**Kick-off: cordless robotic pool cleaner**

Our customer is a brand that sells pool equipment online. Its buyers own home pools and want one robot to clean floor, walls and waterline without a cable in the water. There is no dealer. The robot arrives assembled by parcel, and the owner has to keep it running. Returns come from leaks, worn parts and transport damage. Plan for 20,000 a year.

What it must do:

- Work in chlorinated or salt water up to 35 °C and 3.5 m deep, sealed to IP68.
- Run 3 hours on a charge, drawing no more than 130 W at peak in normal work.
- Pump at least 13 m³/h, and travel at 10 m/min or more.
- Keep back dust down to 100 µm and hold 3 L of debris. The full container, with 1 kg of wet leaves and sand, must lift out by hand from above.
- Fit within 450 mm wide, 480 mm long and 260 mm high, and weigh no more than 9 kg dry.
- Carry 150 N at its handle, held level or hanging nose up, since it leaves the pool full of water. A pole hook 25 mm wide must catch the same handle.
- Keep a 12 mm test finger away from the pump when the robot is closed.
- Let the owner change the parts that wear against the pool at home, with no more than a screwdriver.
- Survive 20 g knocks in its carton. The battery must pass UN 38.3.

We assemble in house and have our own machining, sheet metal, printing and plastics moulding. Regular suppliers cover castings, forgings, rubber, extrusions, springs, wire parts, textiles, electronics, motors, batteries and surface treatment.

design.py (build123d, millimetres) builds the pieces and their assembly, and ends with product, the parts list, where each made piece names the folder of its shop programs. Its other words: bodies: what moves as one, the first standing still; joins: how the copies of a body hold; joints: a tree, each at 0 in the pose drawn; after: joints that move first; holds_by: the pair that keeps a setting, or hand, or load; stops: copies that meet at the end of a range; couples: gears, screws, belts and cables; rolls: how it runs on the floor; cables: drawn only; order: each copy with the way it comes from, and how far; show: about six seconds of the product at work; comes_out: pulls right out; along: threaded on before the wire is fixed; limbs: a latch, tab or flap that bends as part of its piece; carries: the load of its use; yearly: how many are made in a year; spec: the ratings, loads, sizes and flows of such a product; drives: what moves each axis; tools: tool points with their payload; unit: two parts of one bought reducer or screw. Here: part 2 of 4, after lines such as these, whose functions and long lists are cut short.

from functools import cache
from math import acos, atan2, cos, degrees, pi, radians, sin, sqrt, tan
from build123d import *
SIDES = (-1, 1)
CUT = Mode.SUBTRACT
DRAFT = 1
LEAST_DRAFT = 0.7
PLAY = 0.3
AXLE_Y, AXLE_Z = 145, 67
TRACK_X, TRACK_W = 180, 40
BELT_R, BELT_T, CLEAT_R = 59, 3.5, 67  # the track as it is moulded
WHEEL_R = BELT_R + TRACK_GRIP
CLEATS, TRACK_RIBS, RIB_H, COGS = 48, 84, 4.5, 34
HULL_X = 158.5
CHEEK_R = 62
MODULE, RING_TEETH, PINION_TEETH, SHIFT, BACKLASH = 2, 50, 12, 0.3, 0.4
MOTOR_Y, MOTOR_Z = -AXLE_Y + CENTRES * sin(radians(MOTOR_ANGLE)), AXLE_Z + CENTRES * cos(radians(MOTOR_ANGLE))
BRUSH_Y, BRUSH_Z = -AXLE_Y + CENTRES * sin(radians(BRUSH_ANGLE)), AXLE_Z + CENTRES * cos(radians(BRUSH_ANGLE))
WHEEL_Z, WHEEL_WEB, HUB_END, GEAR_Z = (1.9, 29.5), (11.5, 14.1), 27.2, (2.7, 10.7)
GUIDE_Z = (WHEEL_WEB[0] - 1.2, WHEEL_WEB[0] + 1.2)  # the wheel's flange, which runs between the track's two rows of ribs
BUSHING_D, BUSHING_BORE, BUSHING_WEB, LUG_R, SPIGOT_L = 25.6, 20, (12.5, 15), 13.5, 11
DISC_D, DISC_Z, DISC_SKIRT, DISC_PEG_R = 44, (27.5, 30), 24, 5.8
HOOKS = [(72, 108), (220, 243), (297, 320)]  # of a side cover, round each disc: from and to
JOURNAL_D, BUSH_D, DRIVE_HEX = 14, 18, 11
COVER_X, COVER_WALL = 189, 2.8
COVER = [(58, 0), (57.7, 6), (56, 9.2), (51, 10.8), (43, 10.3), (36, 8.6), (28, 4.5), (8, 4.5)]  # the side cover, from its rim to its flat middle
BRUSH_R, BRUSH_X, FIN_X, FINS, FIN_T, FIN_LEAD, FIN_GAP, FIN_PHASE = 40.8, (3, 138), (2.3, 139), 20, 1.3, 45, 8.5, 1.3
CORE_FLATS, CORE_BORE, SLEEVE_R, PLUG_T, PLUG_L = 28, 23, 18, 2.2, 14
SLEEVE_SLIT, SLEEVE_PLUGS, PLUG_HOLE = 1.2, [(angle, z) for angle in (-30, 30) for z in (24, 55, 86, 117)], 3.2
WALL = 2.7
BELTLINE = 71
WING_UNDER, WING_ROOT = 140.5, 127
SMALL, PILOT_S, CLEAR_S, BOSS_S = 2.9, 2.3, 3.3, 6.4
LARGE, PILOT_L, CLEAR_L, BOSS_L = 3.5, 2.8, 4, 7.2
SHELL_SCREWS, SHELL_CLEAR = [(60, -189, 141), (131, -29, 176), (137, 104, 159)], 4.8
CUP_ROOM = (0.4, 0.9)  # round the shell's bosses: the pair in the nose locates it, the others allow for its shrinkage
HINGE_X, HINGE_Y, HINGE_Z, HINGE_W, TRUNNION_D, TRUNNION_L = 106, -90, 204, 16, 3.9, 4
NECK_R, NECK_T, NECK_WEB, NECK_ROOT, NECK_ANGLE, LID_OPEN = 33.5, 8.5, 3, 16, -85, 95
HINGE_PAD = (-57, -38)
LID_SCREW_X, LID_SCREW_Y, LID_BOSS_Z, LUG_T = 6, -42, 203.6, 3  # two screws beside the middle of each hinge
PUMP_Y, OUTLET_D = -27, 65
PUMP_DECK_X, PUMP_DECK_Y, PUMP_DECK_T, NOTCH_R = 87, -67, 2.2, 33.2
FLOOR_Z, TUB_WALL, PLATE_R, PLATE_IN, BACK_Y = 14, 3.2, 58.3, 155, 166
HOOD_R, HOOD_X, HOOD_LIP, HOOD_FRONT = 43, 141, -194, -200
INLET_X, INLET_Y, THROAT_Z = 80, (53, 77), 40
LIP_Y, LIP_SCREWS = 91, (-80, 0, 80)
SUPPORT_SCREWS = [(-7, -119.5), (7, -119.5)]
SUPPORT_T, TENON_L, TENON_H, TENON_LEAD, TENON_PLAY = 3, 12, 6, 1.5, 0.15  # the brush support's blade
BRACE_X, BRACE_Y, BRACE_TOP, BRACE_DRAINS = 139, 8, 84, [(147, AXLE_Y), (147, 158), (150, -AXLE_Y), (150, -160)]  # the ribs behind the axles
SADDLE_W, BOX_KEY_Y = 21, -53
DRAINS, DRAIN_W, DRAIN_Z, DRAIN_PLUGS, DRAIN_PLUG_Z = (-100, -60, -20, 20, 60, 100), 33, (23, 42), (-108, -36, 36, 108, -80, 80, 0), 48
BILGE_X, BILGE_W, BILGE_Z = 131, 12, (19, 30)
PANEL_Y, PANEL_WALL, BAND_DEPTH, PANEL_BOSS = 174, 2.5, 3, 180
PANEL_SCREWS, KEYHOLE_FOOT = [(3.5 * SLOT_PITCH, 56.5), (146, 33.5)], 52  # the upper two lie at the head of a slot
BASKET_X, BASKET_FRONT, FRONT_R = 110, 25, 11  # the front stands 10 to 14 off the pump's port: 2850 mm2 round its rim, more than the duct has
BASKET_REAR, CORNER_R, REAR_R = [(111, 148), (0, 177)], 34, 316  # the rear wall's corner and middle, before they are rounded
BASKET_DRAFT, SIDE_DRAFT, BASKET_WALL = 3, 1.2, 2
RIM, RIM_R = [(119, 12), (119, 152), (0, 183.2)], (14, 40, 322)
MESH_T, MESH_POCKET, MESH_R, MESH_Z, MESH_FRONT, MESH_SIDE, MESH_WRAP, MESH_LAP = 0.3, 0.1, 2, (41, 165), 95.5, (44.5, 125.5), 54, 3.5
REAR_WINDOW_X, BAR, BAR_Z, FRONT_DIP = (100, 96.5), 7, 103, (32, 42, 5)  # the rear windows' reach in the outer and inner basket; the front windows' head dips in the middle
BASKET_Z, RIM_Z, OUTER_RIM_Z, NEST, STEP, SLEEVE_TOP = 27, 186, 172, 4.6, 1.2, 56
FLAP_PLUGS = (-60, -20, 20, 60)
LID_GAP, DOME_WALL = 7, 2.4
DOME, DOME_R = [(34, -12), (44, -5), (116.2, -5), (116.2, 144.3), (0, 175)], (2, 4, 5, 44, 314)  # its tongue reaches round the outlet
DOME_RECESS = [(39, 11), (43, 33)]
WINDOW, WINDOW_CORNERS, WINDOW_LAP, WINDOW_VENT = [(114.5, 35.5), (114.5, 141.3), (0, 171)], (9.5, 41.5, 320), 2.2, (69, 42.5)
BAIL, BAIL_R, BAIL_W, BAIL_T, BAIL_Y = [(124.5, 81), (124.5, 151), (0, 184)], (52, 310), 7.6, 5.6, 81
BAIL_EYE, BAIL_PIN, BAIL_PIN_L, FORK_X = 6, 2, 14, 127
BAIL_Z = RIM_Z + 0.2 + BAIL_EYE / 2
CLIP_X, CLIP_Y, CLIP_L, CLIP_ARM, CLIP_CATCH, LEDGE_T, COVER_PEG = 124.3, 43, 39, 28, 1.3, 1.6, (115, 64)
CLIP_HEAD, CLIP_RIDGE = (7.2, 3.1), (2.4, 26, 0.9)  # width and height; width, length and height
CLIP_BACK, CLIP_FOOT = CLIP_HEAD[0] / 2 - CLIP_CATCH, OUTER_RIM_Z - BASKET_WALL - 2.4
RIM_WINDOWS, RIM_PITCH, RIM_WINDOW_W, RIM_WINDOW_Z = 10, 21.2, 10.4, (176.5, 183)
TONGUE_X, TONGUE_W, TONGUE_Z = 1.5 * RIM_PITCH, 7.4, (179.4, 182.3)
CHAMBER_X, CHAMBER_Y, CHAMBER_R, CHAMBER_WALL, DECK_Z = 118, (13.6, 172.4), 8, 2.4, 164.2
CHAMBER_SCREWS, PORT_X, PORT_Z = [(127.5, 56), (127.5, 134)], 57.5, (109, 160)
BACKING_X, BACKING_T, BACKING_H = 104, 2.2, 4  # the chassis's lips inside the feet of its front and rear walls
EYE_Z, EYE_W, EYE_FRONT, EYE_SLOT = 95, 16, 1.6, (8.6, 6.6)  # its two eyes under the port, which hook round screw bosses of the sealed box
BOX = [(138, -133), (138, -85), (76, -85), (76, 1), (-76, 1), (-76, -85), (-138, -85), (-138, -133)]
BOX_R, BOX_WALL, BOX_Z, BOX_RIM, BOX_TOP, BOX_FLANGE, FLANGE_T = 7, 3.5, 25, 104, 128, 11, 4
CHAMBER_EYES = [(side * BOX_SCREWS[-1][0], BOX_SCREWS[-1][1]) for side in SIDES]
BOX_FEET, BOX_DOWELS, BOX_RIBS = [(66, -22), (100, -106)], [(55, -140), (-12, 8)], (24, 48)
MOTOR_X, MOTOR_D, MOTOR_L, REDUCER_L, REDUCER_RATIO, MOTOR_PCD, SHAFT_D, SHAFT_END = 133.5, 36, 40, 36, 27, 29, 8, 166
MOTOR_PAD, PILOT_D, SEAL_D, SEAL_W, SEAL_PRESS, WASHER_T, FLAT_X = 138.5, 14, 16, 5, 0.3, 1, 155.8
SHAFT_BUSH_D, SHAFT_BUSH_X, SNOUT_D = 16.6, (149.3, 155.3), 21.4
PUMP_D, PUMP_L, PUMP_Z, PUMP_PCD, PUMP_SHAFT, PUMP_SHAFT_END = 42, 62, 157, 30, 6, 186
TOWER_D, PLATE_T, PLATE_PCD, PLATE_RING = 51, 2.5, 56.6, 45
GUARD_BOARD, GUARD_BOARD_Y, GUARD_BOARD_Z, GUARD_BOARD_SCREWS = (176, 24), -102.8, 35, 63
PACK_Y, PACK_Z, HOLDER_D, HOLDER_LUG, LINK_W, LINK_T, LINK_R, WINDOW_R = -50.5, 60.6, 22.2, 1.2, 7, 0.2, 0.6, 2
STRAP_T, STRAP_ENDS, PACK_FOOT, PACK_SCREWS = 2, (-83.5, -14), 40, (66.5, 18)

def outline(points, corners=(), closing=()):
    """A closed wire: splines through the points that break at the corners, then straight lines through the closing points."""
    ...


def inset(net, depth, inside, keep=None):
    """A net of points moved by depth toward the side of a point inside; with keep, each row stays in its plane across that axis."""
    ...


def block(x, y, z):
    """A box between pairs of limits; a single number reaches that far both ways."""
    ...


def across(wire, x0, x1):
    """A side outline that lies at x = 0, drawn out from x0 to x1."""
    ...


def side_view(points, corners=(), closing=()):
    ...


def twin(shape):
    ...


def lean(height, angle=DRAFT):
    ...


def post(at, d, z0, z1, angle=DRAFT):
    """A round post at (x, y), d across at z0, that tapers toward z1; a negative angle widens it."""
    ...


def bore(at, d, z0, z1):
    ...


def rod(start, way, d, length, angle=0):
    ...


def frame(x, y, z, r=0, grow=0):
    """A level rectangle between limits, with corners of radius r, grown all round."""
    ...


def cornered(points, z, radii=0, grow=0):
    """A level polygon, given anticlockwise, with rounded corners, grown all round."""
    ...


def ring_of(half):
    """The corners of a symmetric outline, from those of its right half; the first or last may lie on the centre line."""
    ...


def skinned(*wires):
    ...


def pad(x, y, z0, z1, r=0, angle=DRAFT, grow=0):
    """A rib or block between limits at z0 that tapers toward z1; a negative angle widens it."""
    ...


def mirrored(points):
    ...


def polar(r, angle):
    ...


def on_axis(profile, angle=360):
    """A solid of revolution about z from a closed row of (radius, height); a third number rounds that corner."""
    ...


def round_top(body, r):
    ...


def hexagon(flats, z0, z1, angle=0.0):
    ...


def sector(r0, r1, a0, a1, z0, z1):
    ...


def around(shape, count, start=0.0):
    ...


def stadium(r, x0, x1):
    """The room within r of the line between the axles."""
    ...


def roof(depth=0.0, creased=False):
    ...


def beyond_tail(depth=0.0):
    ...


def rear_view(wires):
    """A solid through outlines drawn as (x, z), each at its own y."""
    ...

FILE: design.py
def neck_outline(z, less=0.0, start=0.0):
    """The arm and the bow of a hinge, drawn in by less all round; the arm begins at start from the axis."""
    inner, outer = NECK_R + less, NECK_R + NECK_T - less
    on_arm = lambda along, behind: Vector(along, -behind, z).rotate(Axis.Z, NECK_ANGLE)
    toe, heel = on_arm(sqrt(inner**2 - less**2), less), on_arm(sqrt(outer**2 - (NECK_T - less) ** 2), NECK_T - less)
    ends = [Vector(sqrt(r**2 - (0.6 - less) ** 2), 0.6 - less, z) for r in (inner, outer)]
    bows = [Edge.make_three_point_arc(a, Vector(*polar(r, NECK_ANGLE / 2), z), b) for a, r, b in zip((toe, heel), (inner, outer), ends)]
    arm = [toe, on_arm(start, less), *(on_arm(r, 2.8 + (NECK_T - 2.8) * r / NECK_ROOT - less) for r in (start, NECK_ROOT)), heel]
    return Wire([bows[0], *(Edge.make_line(a, b) for a, b in zip(arm, arm[1:])), bows[1], Edge.make_line(*ends)])


def hinge_holes():
    return [rod((LID_SCREW_Y - HINGE_Y, 1, s * LID_SCREW_X), (0, -1, 0), CLEAR_S, HINGE_Z - LID_BOSS_Z + LUG_T + 1.2) for s in SIDES]


@cache
def make_hinge():
    """z is the hinge's axis, x points to the rear and y up. Its two screws face the rear when the lid is open."""
    (y0, y1), screw, lug = (y - HINGE_Y for y in HINGE_PAD), LID_SCREW_Y - HINGE_Y, LID_BOSS_Z - HINGE_Z
    with BuildPart() as hinge:
        for s in SIDES:
            add([skinned(neck_outline(0), neck_outline(s * HINGE_W / 2, lean(HINGE_W / 2))), post((0, 0), 6.4, 0, s * HINGE_W / 2)])
            add(post((0, 0), TRUNNION_D, s * HINGE_W / 2, s * (HINGE_W / 2 + TRUNNION_L), 0.6))
            add(skinned(neck_outline(s * NECK_WEB / 2, 2.5, 13), neck_outline(s * (HINGE_W / 2 + 1), 2.35, 12.8)), mode=CUT)
            # the pad, a tongue that sits between the lid's ribs, and the lug for the screws with a rib under it
            add([pad((y0, screw - 3.3), (-0.6, 2), 0, s * 10, angle=0.6), pad((y0 + 2.3, y0 + 9.9), (1, 3.5), 0, s * 2.1, angle=0.6)])
            add([pad((NECK_R + NECK_T - 2, y1), (lug - LUG_T, lug), 0, s * 10, angle=0.6), pad((NECK_R + NECK_T - 2, y1 - 1), (lug - LUG_T - 3, lug - 1), 0, s * 1.2, angle=0.6)])
        add(hinge_holes(), mode=CUT)
    return hinge.part


# ================================================================ chassis
def circle_point(y, z, r, angle):
    return Vector(0, y + r * cos(radians(angle)), z + r * sin(radians(angle)))


def arc_outline(centre, r, a0, a1, rest):
    """A side outline: an arc about the centre, then straight lines through the other points."""
    ends = [circle_point(*centre, r, a) for a in (a0, (a0 + a1) / 2, a1)]
    back = [ends[2], *(Vector(0, *p) for p in rest), ends[0]]
    return Wire([Edge.make_three_point_arc(*ends), *(Edge.make_line(a, b) for a, b in zip(back, back[1:]))])


def brush_well(grow=0.0):
    r = HOOD_R + grow
    front = degrees(acos((HOOD_LIP - BRUSH_Y) / r))
    shape = arc_outline((BRUSH_Y, BRUSH_Z), r, 1.5, front, [(-230, circle_point(BRUSH_Y, BRUSH_Z, r, front).Z + 0.5), (-230, 0), (BRUSH_Y + r + 1, 0)])
    return across(shape, -160, 160) & pad(HOOD_X + grow + 0.9, 250, 0, 95, angle=LEAST_DRAFT)


def between_walls(depth=TUB_WALL):
    """The room over the floor between the side walls, which join it in a fillet."""
    half = lambda z: PLATE_IN + (TUB_WALL - depth) / 2 - 0.3 + lean(z, 0.6)
    section = ring_of([(half(z), z) for z in (FLOOR_Z + depth, 141)])
    return rear_view([(y, lambda d: cornered(section, d, (TUB_WALL / 2, 0, 0, TUB_WALL / 2))) for y in (-250, 250)])


def tub_room(depth=TUB_WALL):
    """The inside of the tub, so far in from its outer faces."""
    r, floor, back = CHEEK_R - depth, FLOOR_Z + depth, BACK_Y - depth
    low = 180 + degrees(acos(sqrt(r * r - (AXLE_Z - floor) ** 2) / r))
    shape = arc_outline((-AXLE_Y, AXLE_Z), r, 181.5, low, [(back - 1.2, floor), (back - 0.4, floor + 0.8), (back + 1.2, 140), (-AXLE_Y - r - 1.8, 140)])
    return across(shape, -160, 160) & between_walls(depth)


def behind_tub():
    return rear_view([(y, lambda d, x=x: frame(x, (-10, 200), d)) for y, x in ((BACK_Y + 0.2, PLATE_IN + 1.1), (230, PLATE_IN + 1.9))])


def tower(x, y, top, grow=0.0):
    """A hollow tower under one of the shell's bosses: its inside, or with grow its outside."""
    foot = 70 if y < -AXLE_Y else FLOOR_Z - 1 + grow
    return post((x, y), 8.4 + 2 * grow, top - 2.5 + grow, foot, -1.7)


def tower_cup(x, y, top):
    """The rim on a tower, which leads the shell's boss in."""
    r = BOSS_L / 2 + CUP_ROOM[y > -AXLE_Y]
    return Pos(x, y, top) * on_axis([(r - 0.01, -0.7), (6.3, -0.7), (6.25, 2.6), (r + 0.6, 2.6), (r + 0.03, 1.7)])


def axle_braces():
    """Two ribs behind each axle tie the side wall to an inner wall: at the front the hood's end, at the rear one from the tower to the back wall.
    A further rib ties that tower to the side wall."""
    rib = lambda x, y, top: pad(x, y, top, FLOOR_Z + 1, angle=-0.55)
    ribs = [rib((BRACE_X, PLATE_IN + 1.5), (AXLE_Y + s * BRACE_Y - 0.7, AXLE_Y + s * BRACE_Y + 0.7), BRACE_TOP - 1) for s in SIDES]
    ribs += [rib((HOOD_X + 2.5, PLATE_IN + 1.5), (s * BRACE_Y - AXLE_Y - 0.7, s * BRACE_Y - AXLE_Y + 0.7), BRACE_TOP - 10 - 5 * s) for s in SIDES]
    ribs += [rib((BRACE_X - 0.7, BRACE_X + 0.7), (SHELL_SCREWS[-1][1] + 3, BACK_Y - 1.5), BRACE_TOP)]
    x, y, _ = SHELL_SCREWS[-1]
    ribs += [rib((x + 5, PLATE_IN + 1.5), (y - 0.6, y + 0.6), WING_ROOT - 4)]
    return [half for one in ribs for half in twin(one)]


def dimple(at, grow=0.0):
    return post(at, 8.4 + 2 * grow, BOX_Z - 2.5 + grow, FLOOR_Z - 1 + grow, -4)


def throat(grow=0.0, top=THROAT_Z + 1):
    return pad(INLET_X, INLET_Y, FLOOR_Z - 1 + grow, top, 5, grow=grow)


def chamber_outline(z, grow=0.0):
    return frame(CHAMBER_X, CHAMBER_Y, z, CHAMBER_R, grow + lean(DECK_Z - z))


def chamber_body(z0, z1, grow=0.0):
    return skinned(chamber_outline(z0, grow), chamber_outline(z1, grow))


def gusset_edge(z, play=0.0):
    """The chamber's side walls end on two gussets of the back wall, which lean so."""
    return BACK_Y - TUB_WALL - 0.3 - lean(1, 4) * (BELTLINE - z) - play, z


def chamber_groove():
    """The gap in the floor's ribs that locates the chamber's wall."""
    ring = lambda grow, flare: skinned(chamber_outline(FLOOR_Z, grow), chamber_outline(BOX_Z, grow + flare))
    return ring(0.25, 0.35) - ring(-CHAMBER_WALL - 0.25, 0)


def chamber_backing():
    """Two lips, on the floor and on the shelf, against which the suction draws the feet of the chamber's front and rear walls."""
    lips = []
    for inward, y, z in ((1, CHAMBER_Y[0], FLOOR_Z + TUB_WALL), (-1, CHAMBER_Y[1], BELTLINE)):
        face = y + inward * (CHAMBER_WALL + PLAY - lean(DECK_Z - z - BACKING_H))
        lips.append(pad(BACKING_X, (face, face + inward * BACKING_T), z - 1, z + BACKING_H))
    return lips


def support_mortise():
    top = BRUSH_Z + HOOD_R + TUB_WALL
    return Pos(0, BRUSH_Y) * pad(SUPPORT_T / 2, TENON_L / 2, top + 0.5, top - TUB_WALL - 1, angle=-4, grow=TENON_PLAY)


def cheek_corner(r=6):
    """Rounds the corner between a cheek and the lip of the nose."""
    front = -AXLE_Y - CHEEK_R
    corner = block((HOOD_X - r, HOOD_X + 1), (front + 0.1, front + 1.5), (BELTLINE - r, BELTLINE))
    return corner - rod((HOOD_X - r + 0.4, front - 1, BELTLINE - r - 0.3), (0, 1, 0), 2 * r, 4)


def axle_plane(side, y, z=AXLE_Z, x=HULL_X):
    """z points outward along the axle, x up."""
    return Plane((side * x, y, z), x_dir=(0, 0, 1), z_dir=(side, 0, 0))


def side_holes(side):
    """The holes of a side wall: the brush's bearing, and the sockets of the bushings' lugs."""
    lugs = [axle_plane(side, y) * bore((0, s * LUG_R), 4.3, 1, -5) for y in (-AXLE_Y, AXLE_Y) for s in SIDES]
    return [axle_plane(side, BRUSH_Y, BRUSH_Z) * post((0, 0), BUSH_D + 0.45, 1, -19, 0.6), *lugs]


def drain_holes():
    windows = [block((x - DRAIN_W / 2, x + DRAIN_W / 2), (BACK_Y - 4.5, BACK_Y + 1), DRAIN_Z) for x in DRAINS]
    windows += [block((s * BILGE_X - BILGE_W / 2, s * BILGE_X + BILGE_W / 2), (BACK_Y - 4.5, BACK_Y + 1), BILGE_Z) for s in SIDES]
    return windows + [rod((x, BACK_Y + 1, DRAIN_PLUG_Z), (0, -1, 0), PLUG_HOLE, 5.5) for x in DRAIN_PLUGS]


@cache
def make_chassis():
    low = 180 + degrees(acos(sqrt(CHEEK_R**2 - (AXLE_Z - FLOOR_Z) ** 2) / CHEEK_R))
    shell_screws = mirrored(SHELL_SCREWS)
    with BuildPart() as tub:
        add(across(arc_outline((-AXLE_Y, AXLE_Z), CHEEK_R, 181.5, low, [(BACK_Y + 1, FLOOR_Z), (BACK_Y + 1, BELTLINE), (-AXLE_Y - CHEEK_R - 0.15, BELTLINE)]), -HULL_X, HULL_X))
        add(twin(stadium(PLATE_R, PLATE_IN - 0.2, HULL_X) & block(200, 250, (FLOOR_Z, 200))))
        add(twin(block((PLATE_IN - 0.2, HULL_X), (MOTOR_Y, 210), (85, WING_ROOT - 0.4)) - beyond_tail(WALL + PLAY)))  # the side walls close up to the shell
        add([tub_room() - brush_well(TUB_WALL), behind_tub(), between_walls() & block(200, (AXLE_Y, BACK_Y + 1), (BELTLINE, 140))], mode=CUT)
        add(brush_well(TUB_WALL) & block(200, (HOOD_FRONT, 0), (60, 100)))
        fillet(tub.edges().sort_by_distance((0, BRUSH_Y + HOOD_R + TUB_WALL, FLOOR_Z + TUB_WALL))[0], TUB_WALL / 2)  # the hood's foot
        # towers for the shell, dimples for the sealed box, the throat of the inlet
        add([tower(*at, 2.3) for at in shell_screws] + [dimple(at, 2.5) for at in mirrored(BOX_FEET)] + [throat(2.2, THROAT_Z)])
        add([post(at, BOSS_S, FLOOR_Z + 1, BOX_Z - 1) for at in SUPPORT_SCREWS + [(x, LIP_Y) for x in LIP_SCREWS] + mirrored(CHAMBER_SCREWS)])
        add([bore(at, PILOT_S, BOX_Z - 1, BOX_Z - 8.8) for at in mirrored(CHAMBER_SCREWS)], mode=CUT)
        ribs = [pad((x - 1.1, x + 1.1), (-112, BACK_Y - 2), FLOOR_Z + 1, BOX_Z - 1.5) for x in (-104, 104)]
        ribs += [pad(PLATE_IN + 1, (y - 1.1, y + 1.1), FLOOR_Z + 1, BOX_Z - 1.5) for y in (26, LIP_Y, 146)]
        add([rib - chamber_groove() for rib in ribs])
        add(axle_braces() + [tower_cup(*at) for at in shell_screws])
        add([bore(at, 3, FLOOR_Z - 1, BOX_Z) for at in mirrored(BRACE_DRAINS)], mode=CUT)
        # a key between the ribs under the sealed box; the saddles in the side walls locate it the other way
        add(skinned(*[frame(BOX_RIBS[0] - less, (BOX_KEY_Y - 1.1, BOX_KEY_Y + 1.1), z, 0, -lean(z - FLOOR_Z)) for z, less in ((FLOOR_Z + 1, 1), (BOX_Z - 3.5, 1), (BOX_Z - 1.5, 2))]))
        # a shelf on the back wall, for the chamber's rear wall
        add(rear_view([(y, lambda d, g=g: frame(CHAMBER_X + 4, (BELTLINE - 2.6, BELTLINE), d, 0, g)) for y, g in ((BACK_Y - 1, 0), (CHAMBER_Y[1] + 3, -0.12))]))
        add(chamber_backing())
        gusset = side_view([gusset_edge(z) for z in (FLOOR_Z + 1, BELTLINE)], (), [(BACK_Y - 1, BELTLINE), (BACK_Y - 1, FLOOR_Z + 1)])
        add(twin(across(gusset, CHAMBER_X - 3, CHAMBER_X + 4) & pad((CHAMBER_X - 0.6, CHAMBER_X + 2.2), 200, FLOOR_Z, BELTLINE, angle=0.55)))
        add([pad((s * 84, s * (PLATE_IN + 1)), (-61.1, -58.9), FLOOR_Z + 1, BOX_Z - 1.5) for s in SIDES])
        add([brush_well(), throat(), support_mortise()], mode=CUT)
        add(twin(cheek_corner()))
        add([tower(*at) for at in shell_screws] + [dimple(at) for at in mirrored(BOX_FEET)], mode=CUT)
        add([bore((x, y), SHELL_CLEAR, top - 4, top + 1) for x, y, top in shell_screws] + [bore(at, CLEAR_L, BOX_Z - 4, BOX_Z + 1) for at in mirrored(BOX_FEET)], mode=CUT)
        add([bore(at, PILOT_S, FLOOR_Z, BOX_Z - 2.3) for at in SUPPORT_SCREWS + [(x, LIP_Y) for x in LIP_SCREWS]], mode=CUT)
        # the side walls: axle bosses with their pilots, a saddle for the snout of the sealed box, which sets the pinion's mesh, bosses for the rear panel
        for side in SIDES:
            for y in (-AXLE_Y, AXLE_Y):
                axle = axle_plane(side, y)
                add([axle * (post((0, 0), BUSHING_BORE - 0.1, 0, SPIGOT_L) - post((0, 0), BUSHING_BORE - 5.4, 0, SPIGOT_L, -DRAFT)), axle * post((0, 0), 8, 0, BUSHING_WEB[0])])
                add(axle * post((0, 0), PILOT_L, BUSHING_WEB[0], 0, 0.6), mode=CUT)
            add(side_holes(side), mode=CUT)
            saddle = [(MOTOR_Y + s * (SADDLE_W / 2 + flare), z) for s, flare, z in ((-1, 0, MOTOR_Z - 11), (1, 0, MOTOR_Z - 11), (1, 0.75, 130), (-1, 0.75, 130))]
            add(Plane.YZ * skinned(*[cornered(saddle, side * x, (10, 10, 0, 0)) for x in (152, 160)]), mode=CUT)
        for x, z in mirrored(PANEL_SCREWS):
            add(rod((x, BACK_Y, z), (0, 1, 0), BOSS_L + 0.4, PANEL_BOSS - BACK_Y, DRAFT))
            add(rod((x, PANEL_BOSS, z), (0, -1, 0), PILOT_L, 13, 0.6), mode=CUT)
        add(drain_holes(), mode=CUT)
    return tub.part

def plug(at, wall):
    """A pull-through plug under a rubber flap, for a wall so thick."""
    return Pos(*at) * on_axis([(0, 0.5), (1.6, 0.5), (1.6, -wall), (2.2, -wall), (1.1, -wall - 2.6), (0, -wall - 2.6)])


@cache
def make_drain_flap():
    """Hangs outside the drain windows: suction shuts it, the water's weight opens it. y is the height."""
    with BuildPart() as flap:
        with BuildSketch():
            with Locations((0, (DRAIN_Z[0] + DRAIN_PLUG_Z + 1) / 2)):
                RectangleRounded(2 * DRAINS[-1] + DRAIN_W + 8, DRAIN_PLUG_Z - DRAIN_Z[0] + 7, 3)
        extrude(amount=1.5)
        add([plug((x, DRAIN_PLUG_Z), TUB_WALL + 0.6) for x in DRAIN_PLUGS])
    return flap.part


@cache
def make_guide_lip():
    """Leads the flow along the floor into the inlet; z = 0 is the underside of the chassis."""
    with BuildPart() as lip:
        add([pad(100, 6, 0, -2.5, 2, 0), pad(100, (-6, -3.8), 0, 3 - FLOOR_Z, angle=2)])
        add([pad((s * 97.8, s * 100), (-42, -4), 0, 3 - FLOOR_Z, angle=2) for s in SIDES])
        add([bore((x, 0), CLEAR_S, 1, -3) for x in LIP_SCREWS], mode=CUT)
    return lip.part


# ================================================================ tracks and wheels
def track_place(share):
    """The point at that share of the track's loop, on its inner face, from its front end over the top; y points outward."""
    straight, bend = 2 * AXLE_Y, pi * (BELT_R + BELT_T / 2)
    lap, s = divmod(2 * (straight + bend) * share - bend / 2, straight + bend)
    here = Pos(s - AXLE_Y, BELT_R) if s <= straight else Pos(AXLE_Y, 0) * Rot(Z=-180 * (s - straight) / bend) * Pos(0, BELT_R)
    return Rot(Z=180 * lap) * here


def rib_places(row):
    """The two rows are staggered, as are the wheels' cogs, so that the mould's halves pass between each other's ribs."""
    return [track_place((k + row / 2) / TRACK_RIBS) for k in range(TRACK_RIBS)]


TRACK_OVERHANG = TRACK_X - HULL_X


@cache
def make_track():
    """Drawn at its free length, and so TRACK_GRIP into the wheels over which it is stretched; z runs outward from its middle.
    The wheels' flanges run between its two rows of ribs and guide it both ways, clear of the side cover."""
    half, high = TRACK_W / 2, CLEAT_R - BELT_R
    rows = [(WHEEL_Z[0] + 0.7, GUIDE_Z[0] - 0.3), (GUIDE_Z[1] + 0.3, WHEEL_Z[1] - 1.5)]
    with BuildPart() as track:
        with BuildSketch():
            SlotCenterToCenter(2 * AXLE_Y, 2 * (BELT_R + BELT_T))
            SlotCenterToCenter(2 * AXLE_Y, 2 * BELT_R, mode=CUT)
        extrude(amount=half, both=True)
        cleat = Plane.XZ * skinned(frame(3, half - 0.3, 0.6 - BELT_T), frame(1.7, half - 0.9, 2 - high), frame(1, half - 3, -high))
        ribs = [Pos(0, 0, -TRACK_OVERHANG) * (Plane.XZ * skinned(frame(2.2, row, -0.5), frame(1.8, row, RIB_H, 0, -0.4))) for row in rows]
        add([track_place(k / CLEATS) * cleat for k in range(CLEATS)])
        add([place * rib for row, rib in enumerate(ribs) for place in rib_places(row)])
    return track.part


def gear_face(teeth, root, tip, thicker, z):
    """An involute outline with a tooth on +x; thicker is added to each tooth at the pitch circle."""
    pitch = MODULE * teeth / 2
    base = pitch * cos(radians(20))
    involute = lambda r: tan(acos(min(base / r, 1))) - acos(min(base / r, 1))
    half = lambda r: degrees((pi * MODULE / 2 + thicker) / (2 * pitch) + involute(pitch) - involute(r))
    start = max(base, root)
    radii = [start, start + (tip - start) * 0.4, tip]
    at = lambda r, a: Vector(*polar(r, a), z)
    edges = []
    for k in range(teeth):
        a, step = 360 * k / teeth, 360 / teeth
        edges += [Edge.make_three_point_arc(*[at(r, a + s * half(r)) for r in radii]) for s in SIDES]
        edges += [Edge.make_line(at(root, a + s * half(start)), at(start, a + s * half(start))) for s in SIDES if root < start]
        edges += [Edge.make_line(at(tip, a - half(tip)), at(tip, a + half(tip))), Edge.make_line(at(root, a + half(start)), at(root, a + step - half(start)))]
    return Face(Wire(edges))


PROFILE_SHIFT = 2 * SHIFT * MODULE * tan(radians(20))


def pinion_teeth():
    """They taper outward, for draft."""
    pitch = MODULE * (PINION_TEETH / 2 + SHIFT)
    end = lambda z, less: gear_face(PINION_TEETH, pitch - 1.25 * MODULE - less, pitch + MODULE - less, PROFILE_SHIFT - BACKLASH / 2 - 2.2 * less, z).outer_wire()
    return skinned(end(GEAR_Z[0], 0), end(GEAR_Z[1], lean(GEAR_Z[1] - GEAR_Z[0], LEAST_DRAFT)))


def wheel(toothed):
    """z runs outward from the chassis wall. The drive wheel has a ring gear behind its spokes."""
    (z0, z1), (w0, w1), (g0, g1) = WHEEL_Z, WHEEL_WEB, GUIDE_Z
    ring = MODULE * (RING_TEETH / 2 + SHIFT)
    rim_in, rim_out, flange, root = ring + 1.25 * MODULE, BELT_R - 3.3, WHEEL_WEB[0], 0 if toothed else 1.3
    with BuildPart() as wheel:
        add(on_axis([(rim_in + 0.2, z0), (rim_out - 0.2, z0), (rim_out, g0), (WHEEL_R - 0.1, g0 + 0.2), (WHEEL_R - 0.1, g1 - 0.2), (rim_out, g1), (rim_out - 0.3, z1), (rim_in + 0.3, z1), (rim_in, w1, root),
                     (15.4, w1, root), (15.2, HUB_END), (BUSHING_D / 2 - 0.1, HUB_END), (BUSHING_D / 2 + 0.2, z0 + 0.4), (BUSHING_D / 2 + 0.6, z0), (15.4, z0), (15.6, w0, root), (rim_in + 0.05, w0, root)]))
        for row, (end, less) in enumerate(((z0, 0.12), (z1, 0.2))):
            cog = skinned(*[cornered([(rim_out - 1, -1.8 + d), (WHEEL_R - d, -1.25 + d), (WHEEL_R - d, 1.25 - d), (rim_out - 1, 1.8 - d)], z) for z, d in ((flange, 0), (end, less))])
            add(around(cog, COGS, 90 + (1 - row) * 180 / COGS))
        if toothed:
            gaps = Solid.extrude(gear_face(RING_TEETH, ring - 0.9 * MODULE, rim_in, PROFILE_SHIFT + BACKLASH / 2, w0 - 8), (0, 0, 8))
            add(bore((0, 0), 2 * rim_in + 1, w0 - 8, w0) - gaps)
            add(on_axis([(45, w1), (47, w0 + 1.2), (rim_in, w0 + 1.2), (rim_in, w1)]), mode=CUT)  # against sink over the teeth
        add(around(sector(23, 44, -24, 24, w0 - 1, w1 + 1), 4, 45), mode=CUT)
        add([rib for s in SIDES for rib in around(pad((14, rim_in + 1), (s * 4.5 - 0.9, s * 4.5 + 0.9), w0 + 1, w1 + 7), 4)])
    return wheel.part


@cache
def make_drive_wheel():
    return wheel(True)


@cache
def make_idler_wheel():
    return wheel(False)


@cache
def make_bushing():
    (w0, w1), r, inner = BUSHING_WEB, BUSHING_D / 2, BUSHING_BORE / 2
    with BuildPart() as bushing:
        add(on_axis([(inner + 0.4, 0), (16.5, 0), (16.5, 1.6), (r, 1.6, 0.6), (r - 0.3, DISC_Z[0] - 0.5), (r - 0.7, DISC_Z[0]), (inner + 0.1, DISC_Z[0]), (inner - 0.1, w1, 0.6),
                     (CLEAR_L / 2, w1), (CLEAR_L / 2, w0), (inner - 0.15, w0, 1.2), (inner, 0.5)]))
        add([post((0, s * LUG_R), 4, 0, -2.4) for s in SIDES])
        add(bore((DISC_PEG_R, 0), 2.8, w0, w1), mode=CUT)
    return bushing.part


@cache
def make_wheel_disc():
    (z0, z1), foot, r, rim = DISC_Z, BUSHING_WEB[1], BUSHING_BORE / 2, DISC_D / 2
    with BuildPart() as disc:
        add(on_axis([(CLEAR_L / 2, foot), (r - 0.8, foot), (r - 0.3, foot + 0.5), (r - 0.1, z0), (rim - 2, z0), (rim - 1.9, DISC_SKIRT), (rim, DISC_SKIRT),
                     (rim - 0.06, z0 + 1.2), (rim - 1, z1), (r - 2.2, z1), (r - 2.5, foot + 2.5), (CLEAR_L / 2, foot + 2.5)]))
        add(post((DISC_PEG_R, 0), 2.5, foot, foot - 2.2))
    return disc.part


def cover_body(depth=0.0):
    """The side cover's outside, or with depth the room behind it: one section, turned round each axle and drawn between them."""
    row = inset([[(r, y, z) for r, z in COVER] for y in (0, 1)], depth, (30, 0, -5))[0]
    row[0] = Vector(row[0].X, 0, -depth)
    section = Face(outline(row, (1, 5, 6), [(row[-1].X, 0, -depth)]))
    end = Pos(AXLE_Y, 0) * Rot(Z=-90) * Solid.revolve(section, 180, Axis.Z)
    side = Pos(-AXLE_Y, 0) * Rot(Z=90) * Solid.extrude(section, (0, -2 * AXLE_Y, 0))
    return end.fuse(Rot(Z=180) * end, side, Rot(Z=180) * side, block(AXLE_Y + 10, 10, (-depth, row[-1].Z)))


HOOK_GROOVE = (DISC_SKIRT - 0.05 + HULL_X - COVER_X, DISC_Z[1] + HULL_X - COVER_X)


@cache
def make_side_cover():
    """It clips over each wheel disc by three hooks."""
    r, (back, face) = DISC_D / 2, HOOK_GROOVE
    hook = [(r - 0.6, 3), (r - 0.55, face), (r + 0.05, face), (r + 0.05, back), (r - 0.5, back), (r - 0.5, back - 0.5), (r + 0.5, back - 1.8), (r + 1.35, back - 1.8), (r + 1.55, 3)]
    hooks = [Rot(Z=a0) * on_axis(hook, a1 - a0) for a0, a1 in HOOKS]
    with BuildPart() as cover:
        add(cover_body())
        add(cover_body(COVER_WALL), mode=CUT)
        for s in SIDES:
            add([Pos(s * AXLE_Y, 0) * one for one in hooks])
            add(post((s * AXLE_Y, 0), 34, face, 3, -DRAFT) - post((s * AXLE_Y, 0), 31, face, 3))
    return cover.part


def d_hole(shaft, mouth, floor):
    """The hole for a shaft with one flat; it is snug at its floor."""
    return post((0, 0), shaft + 0.05, floor, mouth, -0.55) - pad((shaft / 2 - 0.975, shaft), shaft, floor, mouth, angle=0.55)


@cache
def make_shaft_bush():
    """Runs wet in the end of the box's snout, next to the pinion, and takes the tooth force off the reducer and the seals.
    It is shut in between the step of its seat and the pinion's hub."""
    r, inner, length = SHAFT_BUSH_D / 2 + 0.05, SHAFT_D / 2 + 0.05, SHAFT_BUSH_X[1] - SHAFT_BUSH_X[0]
    with BuildPart() as bush:
        add(on_axis([(inner + 0.4, 0), (r - 0.4, 0), (r, 0.5), (r, length), (inner, length), (inner, 0.5)]))
        add(around(post(((r + inner) / 2, 0), 1.8, length, 1.5), 8), mode=CUT)
    return bush.part


@cache
def make_pinion():
    start, end = FLAT_X - HULL_X, SHAFT_END - HULL_X
    with BuildPart() as pinion:
        add([pinion_teeth(), post((0, 0), 13.4, GEAR_Z[0], start)])
        add([d_hole(SHAFT_D, start - 0.5, end), on_axis([(0, end - 1), (1.7, end - 1), (1.7, GEAR_Z[1] - 1.8), (3.5, GEAR_Z[1]), (0, GEAR_Z[1])])], mode=CUT)
        add(around(sector(6.2, 8.2, -32, 32, GEAR_Z[0] + 2.5, GEAR_Z[1]), 4), mode=CUT)
    return pinion.part


# ================================================================ brushes
@cache
def make_brush_gear():
    """Pinion, journal and hexagon in one."""
    shoulder, end = BRUSH_X[1] + 0.2 - HULL_X, BRUSH_X[1] - 13 - HULL_X
    with BuildPart() as gear:
        add([pinion_teeth(), post((0, 0), 19, GEAR_Z[0], 1.8), post((0, 0), JOURNAL_D, 2, shoulder, 0.6), hexagon(DRIVE_HEX, shoulder, end, 0.6)])
        add([post((0, 0), 15, GEAR_Z[1], GEAR_Z[0] + 2), post((0, 0), 9, GEAR_Z[1], shoulder + 2.5), post((0, 0), 6.6, shoulder + 3, end + 2.2)], mode=CUT)
    return gear.part


@cache
def make_brush_bush():
    end, r, inner = BRUSH_X[1] + 0.5 - HULL_X, BUSH_D / 2, JOURNAL_D / 2 + 0.2
    with BuildPart() as bush:
        add(on_axis([(inner + 0.4, 1.5), (11, 1.5), (11, 0), (r + 0.15, 0), (r - 0.04, end + 0.5), (r - 0.4, end), (inner - 0.2, end), (inner, 1.1)]))
    return bush.part


def sleeve_plane(angle, z):
    """On a flat of the brush's core; z points outward."""
    return Plane((*polar(CORE_FLATS / 2, angle), z), z_dir=(*polar(1, angle), 0))


def brush_sleeve(hand):  # the fins reach below the fitted tracks and bend on the floor; drawn straight
    """z runs from the middle of the robot outward. One helical gap parts the fins into blocks.
    It is slit and wraps round its core, buttoned on by two rows of plugs, so that it is renewed with the roller in place."""
    z0, z1 = BRUSH_X[0] + PLUG_T, BRUSH_X[1] - PLUG_T
    with BuildPart() as sleeve:
        with BuildSketch(Plane.XY.offset(z0)):
            Circle(SLEEVE_R)
            RegularPolygon(CORE_FLATS / 2, 6, major_radius=False, mode=CUT)
        extrude(amount=z1 - z0)
        fins = []
        for k in range(FINS):
            turn = (k + 0.5) * 360 / FINS
            first = (FIN_LEAD * turn / 360 + FIN_PHASE) % FIN_LEAD
            for n in range(-1, 4):
                a, b = max(first + n * FIN_LEAD + FIN_GAP / 2, FIN_X[0]), min(first + (n + 1) * FIN_LEAD - FIN_GAP / 2, FIN_X[1])
                if min(b, z1) - max(a, z0) >= 4:
                    blade = cornered([(SLEEVE_R - 1, a), (BRUSH_R, a), (BRUSH_R, b), (SLEEVE_R - 1, b)], -FIN_T / 2, (0, 2, 2, 0))
                    fins.append(Rot(Z=hand * turn) * (Plane.XZ * Solid.extrude(Face(blade), (0, 0, FIN_T))))
        add(fins)
        add([bore((0, 0), 2 * SLEEVE_R + 3.2, z, z + s * 5) for s, z in zip(SIDES, (z0, z1))], mode=CUT)  # the fins reach over the end plugs
        add(block((0, SLEEVE_R + 1), SLEEVE_SLIT / 2, BRUSH_X), mode=CUT)
        add([sleeve_plane(*at) * plug((0, 0), (CORE_FLATS - CORE_BORE) / 2) for at in SLEEVE_PLUGS])
    return sleeve.part


@cache
def make_brush_sleeve_left():
    return brush_sleeve(1)


@cache
def make_brush_sleeve_right():
    return brush_sleeve(-1)


@cache
def make_brush_core():
    with BuildPart() as core:
        with BuildSketch(Plane.XY.offset(BRUSH_X[0] + PLUG_T)):
            RegularPolygon(CORE_FLATS / 2, 6, major_radius=False)
            RegularPolygon(CORE_BORE / 2, 6, major_radius=False, mode=CUT)
        extrude(amount=BRUSH_X[1] - BRUSH_X[0] - 2 * PLUG_T)
        add([sleeve_plane(*at) * bore((0, 0), PLUG_HOLE, 1, -4) for at in SLEEVE_PLUGS], mode=CUT)
    return core.part


def brush_plug(hub, socket):
    """A flange, and a hub with six ribs that reach into the corners of the core; z = 0 is the outer face."""
    corner = CORE_BORE / sqrt(3) - 0.7
    with BuildPart() as plug:
        Cylinder(SLEEVE_R + 1, PLUG_T, align=(Align.CENTER, Align.CENTER, Align.MIN))
        add([hub, *around(pad((3, corner), 1, PLUG_T, PLUG_L, angle=0.6), 6)])
        add(socket, mode=CUT)
        add(around(bore((10.6, 0), 2.4, 0, PLUG_T), 6, 30), mode=CUT)
    return plug.part


@cache
def make_drive_plug():
    return brush_plug(hexagon(DRIVE_HEX + 4.4, PLUG_T, PLUG_L, 0.6), hexagon(DRIVE_HEX + 0.25, 0, PLUG_L, 0.6))


@cache
def make_idle_plug():
    return brush_plug(post((0, 0), 10.6, PLUG_T, PLUG_L, 0.6), post((0, 0), 6.45, 0, PLUG_L, 0.6))


@cache
def make_brush_support():
    """A thin blade between the brushes, with a stub axle on each side; x points to the rear, y up, from the brush's axis.
    Its foot is screwed under the floor, and a tenon in the hood's crown keeps it from turning about that foot."""
    (x, y), floor = SUPPORT_SCREWS[1], FLOOR_Z - BRUSH_Z
    y -= BRUSH_Y
    with BuildPart() as support:
        with BuildSketch():
            Circle(12)
            with BuildLine():
                CenterArc((0, 0), HOOD_R - 0.3, 0, 125)
                Polyline(polar(HOOD_R - 0.3, 125), polar(11, 200), polar(11, 260), (HOOD_R - 5, floor - 2.5), (y + 4, floor - 2.5), (y + 4, floor), (HOOD_R + 0.2, floor), (HOOD_R - 0.3, 0))
            make_face()
            with Locations((0, HOOD_R)):
                Rectangle(TENON_L, 2 * TENON_H)
            chamfer(vertices().group_by(Axis.Y)[-1], TENON_LEAD)
        extrude(amount=SUPPORT_T / 2, both=True)
        for s in SIDES:
            add([post((0, 0), 11, 0, s * (BRUSH_X[0] - 0.4)), post((0, 0), 6, s * 2, s * 15, 0.6), pad((y - 4.5, y + 4.5), (floor - 2.5, floor), 0, s * (x + 4), angle=0.55)])
            add([pad((y - CLEAR_S / 2, y + CLEAR_S / 2), (floor - 3, floor + 1), s * (x - CLEAR_S / 2), s * (x + 5), angle=-0.55), post((0, 0), 2.4, s * 15, s * 2, 0.6)], mode=CUT)
    return support.part


# ================================================================ baskets
def plan_of(half, radii, z, grow=0.0):
    """A level outline that is symmetric about its last point."""
    return cornered(ring_of(half), z, (*radii, *radii[-2::-1]), grow)


def basket_plan(z, grow=0.0, front=BASKET_FRONT):
    return plan_of([(BASKET_REAR[0][0], front), *BASKET_REAR], (FRONT_R, CORNER_R, REAR_R), z, grow)


REAR_TILT = Pos(0, BASKET_REAR[0][1], RIM_Z) * Rot(X=-BASKET_DRAFT) * Pos(0, -BASKET_REAR[0][1], -RIM_Z)


def basket_body(z0, z1, grow=0.0):
    """The rear wall and its corners have one section at every height, so that a flat cloth lies on them."""
    level_at = lambda z: frame(BASKET_X - lean(1, SIDE_DRAFT) * (RIM_Z - z), (BASKET_FRONT + lean(1, BASKET_DRAFT) * (RIM_Z - z), 200), z, FRONT_R, grow)
    return skinned(level_at(z0), level_at(z1)) & (REAR_TILT * Solid.extrude(Face(basket_plan(0, grow, -20)), (0, 0, 230)))


def basket_sizes(inner):
    """How far in the wall lies, the floor's underside, and the rim."""
    return (-NEST, BASKET_Z + NEST, RIM_Z) if inner else (0, BASKET_Z, OUTER_RIM_Z)


def basket_windows(inner, past=1.5):
    """The mesh windows in the front, rear, left and right wall, each set as it is drawn out sideways; they reach so far past the wall's inside."""
    grow, floor, _ = basket_sizes(inner)
    rows = low, (sill, head) = (MESH_Z[0] + 4.5, BAR_Z - BAR / 2), (BAR_Z + BAR / 2, MESH_Z[1] - 4.5)
    kept = basket_body(floor, RIM_Z + 1, grow - BASKET_WALL - past)
    pane = lambda x, z: [(x[0], z[0]), (x[1], z[0]), (x[1], z[1]), (x[0], z[1])]
    through = lambda shape, y, r=4, kept=kept: rear_view([(v, lambda d: cornered(shape, d, r)) for v in y]) - kept
    (x0, x1), (d0, d1, dip) = (BAR / 2, MESH_FRONT - MESH_LAP), FRONT_DIP
    upper = [(x0, sill), (x1, sill), (x1, head), (d1, head), (d0, head - dip), (x0, head - dip)]
    front = [half for shape in (pane((x0, x1), low), upper) for half in twin(through(shape, (0, 50)))]
    rear = [half for z in rows for half in twin(through(pane((x0, REAR_WINDOW_X[inner]), z), (110, 190)))]
    if inner:  # the cover's skirt shuts the small windows under its rim
        behind_step = basket_body(floor, RIM_Z + 1, -STEP - BASKET_WALL - 1)
        middles = [RIM_PITCH * (k - (RIM_WINDOWS - 1) / 2) for k in range(RIM_WINDOWS)]
        rear += [through(pane((x - RIM_WINDOW_W / 2, x + RIM_WINDOW_W / 2), RIM_WINDOW_Z), (125, 190), 2, behind_step) for x in middles]
    sides = [[Plane.YZ * pad((MESH_SIDE[0] + MESH_LAP, MESH_SIDE[1] - MESH_LAP), z, s * 85, s * 127, 4, 0) - kept for z in rows] for s in SIDES]
    return [front, rear, *sides]


MESH_H = MESH_Z[1] - MESH_Z[0]
REAR_SLANT = Vector(BASKET_REAR[1]) - Vector(BASKET_REAR[0])
REAR_ANGLE = degrees(atan2(REAR_SLANT.Y, -REAR_SLANT.X))
REAR_FLAT = REAR_SLANT.length - REAR_R * tan(radians(REAR_ANGLE)) - CORNER_R * tan(radians(45 - REAR_ANGLE / 2))
MESH_WIDTHS = {"front": 2 * MESH_FRONT, "side": MESH_SIDE[1] - MESH_SIDE[0]}


def mesh_depth(inner):
    """How far the cloth's inner face lies outside the basket's outline; shallow pockets in the mould's core locate it."""
    return basket_sizes(inner)[0] - BASKET_WALL - MESH_POCKET


def flat_mesh(wall):
    """A flat-cut panel of cloth, from z = 0 outward, y up."""
    with BuildPart() as cloth:
        with BuildSketch():
            RectangleRounded(MESH_WIDTHS[wall], MESH_H, MESH_R)
        extrude(amount=MESH_T)
    return cloth.part


def rear_flat(inner):
    """The start of the short flat between the rear cloth's bow and its right corner."""
    bow = REAR_R + mesh_depth(inner)
    return Pos(0, 0, -bow) * Rot(Y=REAR_ANGLE) * Pos(0, 0, bow)


@cache
def rear_mesh(inner):
    """Cut flat, and bent round the mould's core and into both its corners."""
    bow, corner = REAR_R + mesh_depth(inner), CORNER_R + mesh_depth(inner)
    arc = lambda r, a0, a1: Pos(0, 0, -r) * Rot(X=90) * sector(r, r + MESH_T, 90 - a1, 90 - a0, -MESH_H / 2, MESH_H / 2)
    with BuildPart() as cloth:
        add(arc(bow, -REAR_ANGLE, REAR_ANGLE))
        add(twin(rear_flat(inner) * block((0, REAR_FLAT), MESH_H / 2, (0, MESH_T))))
        add(twin(rear_flat(inner) * Pos(REAR_FLAT, 0) * arc(corner, 0, MESH_WRAP - REAR_ANGLE)))
        fillet(cloth.edges().filter_by(lambda edge: edge.length < 2 * MESH_T).sort_by(Axis.Z)[:4], MESH_R)
    return cloth.part


def mesh_places(inner):
    """Where the panels lie on the inside of the walls."""
    z, depth = sum(MESH_Z) / 2, mesh_depth(inner)
    place = lambda x, y, u, v, angle: Plane((x, y, z), x_dir=(-v, u, 0), z_dir=(u, v, -lean(1, angle))).location
    apex = BASKET_REAR[1][1] + REAR_R * (1 - 1 / cos(radians(REAR_ANGLE)))
    return {"front": [place(0, BASKET_FRONT - depth + lean(RIM_Z - z, BASKET_DRAFT), 0, -1, BASKET_DRAFT)],
            "side": [place(s * (BASKET_X + depth - lean(RIM_Z - z, SIDE_DRAFT)), sum(MESH_SIDE) / 2, s, 0, SIDE_DRAFT) for s in SIDES],
            "rear": [REAR_TILT * place(0, apex + depth, 0, 1, 0)]}


def mesh_panels(inner):
    return [place * (rear_mesh(inner) if wall == "rear" else flat_mesh(wall)) for wall, places in mesh_places(inner).items() for place in places]


def sleeve(inner, grow=0.0):
    """The room under a basket's sleeve, which slips over the chassis's throat, or with grow the sleeve's outside."""
    over = 2.5 + (BASKET_WALL + 0.6) * inner
    top = SLEEVE_TOP - BASKET_WALL + grow if inner else THROAT_Z + 5 + (not grow)
    return pad(INLET_X, INLET_Y, basket_sizes(inner)[1] - 1 + grow, top, 5, grow=over + grow)


def basket(inner):
    """A frame that is moulded on to its four panels of mesh."""
    grow, floor, rim = basket_sizes(inner)
    with BuildPart() as cage:
        add(basket_body(floor, rim, grow))
        add(skinned(*[plan_of(RIM, RIM_R, z) for z in (rim - BASKET_WALL, rim)]))
        if inner:  # its wall steps out and shuts the gap between the baskets
            add(basket_body(OUTER_RIM_Z, rim, -STEP))
            ribs = [pad((x - 0.9, x + 0.9), (125, 190), rim - 1, OUTER_RIM_Z) for x in (RIM_PITCH * (k - RIM_WINDOWS / 2) for k in range(RIM_WINDOWS + 1))]
            ribs += [pad(125, (y - 0.9, y + 0.9), rim - 1, OUTER_RIM_Z) for y in (CLIP_Y + 4, 70, 105)]
            add([rib & basket_body(OUTER_RIM_Z, rim, 4) for rib in ribs])
            add(basket_body(OUTER_RIM_Z + BASKET_WALL, rim + 1, -STEP - BASKET_WALL), mode=CUT)
        else:  # a lug for each clip
            add(twin(block((BASKET_X, CLIP_X), (CLIP_Y - CLIP_ARM / 2 - 1, CLIP_Y + CLIP_ARM / 2 + 1), (rim - BASKET_WALL, rim))))
        add(basket_body(floor + BASKET_WALL, rim + 1, grow - BASKET_WALL), mode=CUT)
        add(sleeve(inner, BASKET_WALL))
        add(sleeve(inner), mode=CUT)
        if inner:
            add(pad(INLET_X - 2, (INLET_Y[0] + 4, INLET_Y[1] + 2), SLEEVE_TOP - 3, SLEEVE_TOP + 1, 4, 0), mode=CUT)
            add([bore((x, INLET_Y[0] - 1), PLUG_HOLE, SLEEVE_TOP - 3, SLEEVE_TOP + 1) for x in FLAP_PLUGS], mode=CUT)
            add([bore(at, 3.3, rim - BASKET_WALL - 0.5, rim + 1) for at in mirrored([COVER_PEG])], mode=CUT)
        add([window for wall in basket_windows(inner) for window in wall], mode=CUT)
        add(mesh_panels(inner), mode=CUT)
    return cage.part


@cache
def make_filter_chamber():
    """Stands on the floor round the baskets. Their rim seals on its collar, so the pump draws through the port in its front only what has passed the mesh.
    Two eyes hold the port's sill to the sealed box against the suction."""
    floor, seat, ear = FLOOR_Z + TUB_WALL, OUTER_RIM_Z - BASKET_WALL, BOX_Z - 1
    with BuildPart() as chamber:
        add([chamber_body(floor, DECK_Z), skinned(basket_plan(DECK_Z, 1.9), basket_plan(seat, 1.75))])
        add([pad((s * (CHAMBER_X + 1), s * (x + 4.5)), (y - 5, y + 5), ear, ear + 2.4, angle=0) for x, y in CHAMBER_SCREWS for s in SIDES])
        add([round_top(chamber_body(floor - 1, DECK_Z - CHAMBER_WALL, -CHAMBER_WALL), CHAMBER_WALL / 2), basket_body(DECK_Z - CHAMBER_WALL - 1, seat + 1, 0.5)], mode=CUT)
        add([over_back_wall(), port()], mode=CUT)
        add([bore(at, CLEAR_S, ear - 1, ear + 3) for at in mirrored(CHAMBER_SCREWS)], mode=CUT)
        add([Plane.XZ * pad((x - EYE_W / 2, x + EYE_W / 2), (EYE_Z, EYE_Z + CHAMBER_WALL), -CHAMBER_Y[0], -EYE_FRONT, angle=LEAST_DRAFT) for x, _ in CHAMBER_EYES])
        with BuildSketch(Plane.XY.offset(EYE_Z)):
            with Locations(*CHAMBER_EYES):
                SlotOverall(*EYE_SLOT)
        extrude(amount=CHAMBER_WALL, taper=-10, mode=CUT)
    return chamber.part


def over_back_wall():
    """What the chamber leaves to the chassis's back wall, with its drains and gussets."""
    return across(side_view([gusset_edge(z, 0.2) for z in (FLOOR_Z, BELTLINE + 0.15)], (), [(190, BELTLINE + 0.15), (190, FLOOR_Z)]), -HULL_X, HULL_X)


def port():
    return block(PORT_X, (0, CHAMBER_Y[0] + CHAMBER_WALL + 0.3), PORT_Z)


@cache
def make_outer_basket():
    return basket(False)


@cache
def make_inner_basket():
    return basket(True)


@cache
def make_front_mesh():  # polyester, 80 microns in the outer basket and 180 in the inner; drawn without its pores
    return flat_mesh("front")


@cache
def make_side_mesh():  # drawn without its pores
    return flat_mesh("side")


@cache
def make_fine_rear_mesh():  # drawn without its pores
    return rear_mesh(False)


@cache
def make_coarse_rear_mesh():  # drawn without its pores
    return rear_mesh(True)


FLAP_ROOT = INLET_Y[0] + 2.5


@cache
def make_inlet_flap():
    """Lifts with the flow, and holds the dirt in when the pump stops; z = 0 is the top of the sleeve."""
    with BuildPart() as flap:
        add(pad(INLET_X + 3, (INLET_Y[0] - 5, INLET_Y[1] + 6), 0, 1.5, 4, 0))
        add(block(INLET_X + 4, (FLAP_ROOT - 1, FLAP_ROOT + 1), (0.7, 2)), mode=CUT)
        add([plug((x, INLET_Y[0] - 1), BASKET_WALL) for x in FLAP_PLUGS])
    return flap.part


def dome_plan(z, grow=0.0):
    return plan_of(DOME, DOME_R, z, grow)


def dome(depth=0.0):
    """The basket cover's outside, or the room so far below it, which is open under the tongue."""
    wall = skinned(*[dome_plan(z, -depth - lean(z - RIM_Z, 1.5)) for z in (RIM_Z - depth, 225)])
    if depth:
        wall += pad(DOME[1][0] + 4, (PUMP_Y - 10, 4), RIM_Z - depth, 225, angle=4)
    return wall & roof(LID_GAP + depth, True)


def window_prism(grow=0.0):
    return skinned(*[plan_of(WINDOW, WINDOW_CORNERS, z, grow) for z in (RIM_Z + 0.5, 225)])


def cover_skirt():
    """Hangs inside the inner basket's rear wall. Its two tongues hook into the windows there, and carry the baskets' rear when the bail lifts them."""
    face, foot = -STEP - BASKET_WALL - PLAY, RIM_WINDOW_Z[0] - 0.6
    upright = lambda *rows: skinned(*[basket_plan(z, grow) for z, grow in rows])
    tongues = [basket_body(*TONGUE_Z, -STEP - 0.1) & block((x - TONGUE_W / 2, x + TONGUE_W / 2), (130, 190), (170, 190)) for x in (-TONGUE_X, TONGUE_X)]
    skirt = basket_body(foot, RIM_Z, face).fuse(upright((RIM_Z, face + 0.6), (215, face - 0.1)) & dome(1), *tongues)
    return (skirt - upright((foot - 1, face - 2.1), (215, face - 2.5))) & pad(102, (122, 190), 170, 220, angle=-0.6)


def bail_pin(side, d):
    return rod((side * FORK_X, BAIL_Y, BAIL_Z), (-side, 0, 0), d, BAIL_PIN_L + 0.6)


BAIL_STOP_X, BAIL_STOP_Z = 121, (BAIL_Z + BAIL_EYE / 2 + 0.4, BAIL_Z + BAIL_EYE / 2 + 3.2)

@cache
def make_basket_cover():
    arm, root, front = (BAIL[0][0] - BAIL_W - PLAY, BAIL[0][0] + PLAY), DOME[2][0] - 1.5, BAIL_Y - 6
    with BuildPart() as cover:
        add(dome())
        for s in SIDES:  # ledges for the clips, a fork round each end of the bail, and its stops
            add(pad((s * (root - 3), s * CLIP_X), (CLIP_Y - CLIP_L / 2 - 1, COVER_PEG[1] + 3), RIM_Z, RIM_Z + LEDGE_T, 2, 0))
            add([pad((s * x0, s * x1), (front, BAIL_Y + 4.6), RIM_Z, RIM_Z + high, 1) for x0, x1, high in ((root - 2, arm[0], 7.4), (arm[1], FORK_X, 5.4))])
            add(pad((s * root, s * (FORK_X - 1)), (front + 0.2, BAIL_Y - BAIL_EYE / 2 - PLAY), RIM_Z, RIM_Z + 5.2))
            add(block((s * root, s * BAIL_STOP_X), (front + 0.5, BAIL_Y - BAIL_T / 2), BAIL_STOP_Z))
            add(block((s * root, s * BAIL_STOP_X), (front + 0.5, BAIL_Y - BAIL_EYE / 2 - 0.45), (RIM_Z + 4, BAIL_STOP_Z[0] + 1)))
        add([dome(DOME_WALL), bore((0, PUMP_Y), 2 * NOTCH_R, 200, 225)], mode=CUT)
        add([post(at, 3, RIM_Z, RIM_Z - 2, 4) for at in mirrored([COVER_PEG])])
        add([bail_pin(s, BAIL_PIN) for s in SIDES], mode=CUT)
        add(cover_skirt())
        add(pad(root + 1, (BASKET_FRONT + 1.9, BASKET_FRONT + 3.4), RIM_Z, 222, angle=-0.6) & dome(1))
        add(window_prism(-WINDOW_LAP), mode=CUT)
        add(skinned(*[cornered(ring_of(DOME_RECESS), z, (7, 0, 0, 7)) for z in (200, 225)]) - roof(LID_GAP + 0.6, True), mode=CUT)
    return cover.part


@cache
def make_basket_window():
    with BuildPart() as window:
        add(window_prism() & roof(LID_GAP - 1.9, True))
        add(roof(LID_GAP - 0.1, True), mode=CUT)
        add([bore(at, 2.5, 200, 225) for at in mirrored([WINDOW_VENT])], mode=CUT)
    return window.part


@cache
def make_bail():
    """A round-backed bar, cored from below between cross ribs; z = 0 is its middle plane."""
    corner, bow = BAIL_R
    ring = lambda z, grow: plan_of([(BAIL[0][0], 40), *BAIL[1:]], (5 + BAIL_W, corner, bow), z, grow)
    band = lambda z0, z1, outer, inner, taper=0.0: skinned(ring(z0, outer), ring(z1, outer - taper)) - skinned(ring(z0, inner), ring(z1, inner + taper))
    with BuildPart() as bail:
        add(Solid.extrude(Face(ring(-BAIL_T / 2, 0), [ring(-BAIL_T / 2, -BAIL_W)]), (0, 0, BAIL_T)))
        fillet(bail.edges().group_by(Axis.Z)[-1], BAIL_T / 2 - 0.05)
        fillet(bail.edges().group_by(Axis.Z)[0], 1.5)
        add(block(130, (0, BAIL_Y), 5), mode=CUT)
        groove = band(-BAIL_T / 2, 0.1, -2.5, 2.5 - BAIL_W, 0.15) & block(130, (BAIL_Y + 4.5, 200), 5)
        add(groove - [block((x - 0.9, x + 0.9), (140, 200), 5) for x in range(-80, 81, 40)], mode=CUT)
        add([rod((s * BAIL[0][0], BAIL_Y, 0), (-s, 0, 0), BAIL_EYE, BAIL_W) for s in SIDES])
        add([Pos(0, 0, -BAIL_Z) * bail_pin(s, BAIL_PIN + 0.3) for s in SIDES], mode=CUT)
    return bail.part


@cache
def make_basket_clip():
    """A spring latch on the outer basket. Its round head leads the cover's ledge in and hooks over it; a thumb on the ridge bends it open.
    x runs outward from the ledge's edge, y along it."""
    catch, (wide, high), (ridge_w, ridge_l, ridge_h) = RIM_Z + LEDGE_T, CLIP_HEAD, CLIP_RIDGE
    with BuildPart() as ridge:
        with BuildSketch(Plane((CLIP_BACK, 0, catch + 1))):
            SlotOverall(ridge_l, ridge_w, rotation=90)
        extrude(amount=high + ridge_h - 1)
        fillet(ridge.edges().group_by(Axis.Z)[-1], 0.8)
    with BuildPart() as clip:
        with BuildSketch(Plane((CLIP_BACK, 0, catch))):
            SlotOverall(CLIP_L, wide, rotation=90)
        extrude(amount=high)
        fillet(clip.edges().group_by(Axis.Z)[-1], high - 0.6)
        with BuildSketch(Plane.XZ.shift_origin((CLIP_BACK, 0, catch))):  # the draft of the head's underside
            Polygon((0, 0), (-wide, lean(wide)), (-wide, -1), (wide, -1), (wide, lean(wide, 5)), align=None)
        extrude(amount=CLIP_L, both=True, mode=CUT)
        add([ridge.part, Plane.YZ * pad(CLIP_ARM / 2, (CLIP_FOOT, catch + 1), CLIP_BACK, 0.2)])
        add(Plane.YZ * pad(CLIP_ARM / 2 - 0.2, (RIM_Z - 1.7, RIM_Z - 0.05), 0.5, -CLIP_CATCH))  # the shoulder on which the ledge lands
        add(Plane.YZ * pad(CLIP_ARM / 2 - 0.2, (CLIP_FOOT + 0.2, OUTER_RIM_Z - BASKET_WALL + 0.03), 0.5, -4.8, angle=0.6))
    return clip.part


# ================================================================ sealed box
def box_outline(z, grow=0.0):
    return cornered(BOX, z, BOX_R, grow)


def box_body(z0, z1, grow=0.0):
    """The T-shaped box between two heights; it is widest at its rim."""
    return skinned(*[box_outline(z, grow - lean(z - BOX_RIM)) for z in (z0, z1)])


def box_ring(z0, z1, inner, outer):
    return Solid.extrude(Face(box_outline(z0, outer), [box_outline(z0, inner)]), (0, 0, z1 - z0))


def box_tub(depth=0.0):
    """The tub's outside, or the room so far within it; its front gives way to the brush."""
    relief = across(side_view([(-135 + depth, 76 + depth / 4), (-119.8 + depth, 52 + depth / 4)], (), [(-119.1 + depth, 15), (-150, 15), (-150, 76)]), -160, 160)
    return box_body(BOX_Z + depth, BOX_RIM + depth, -depth) - relief


def motor_plane(side, x=MOTOR_X):
    return axle_plane(side, MOTOR_Y, MOTOR_Z, x)


MOTOR_SCREWS = [polar(MOTOR_PCD / 2, 45 + 90 * k) for k in range(4)]
PUMP_SCREWS = [polar(PUMP_PCD / 2, 45 + 90 * k) for k in range(4)]
PLATE_SCREWS = [polar(PLATE_PCD / 2, 45 + 90 * k) for k in range(4)]
SNOUT, DRIVE_SNOUT = 2 * SEAL_W + 1, HULL_X - 0.2 - MOTOR_PAD
PACK_FEET = mirrored([(PACK_SCREWS[0], PACK_Y + s * PACK_SCREWS[1]) for s in SIDES])
GUARD_FEET = [(s * GUARD_BOARD_SCREWS, GUARD_BOARD_Y) for s in SIDES]
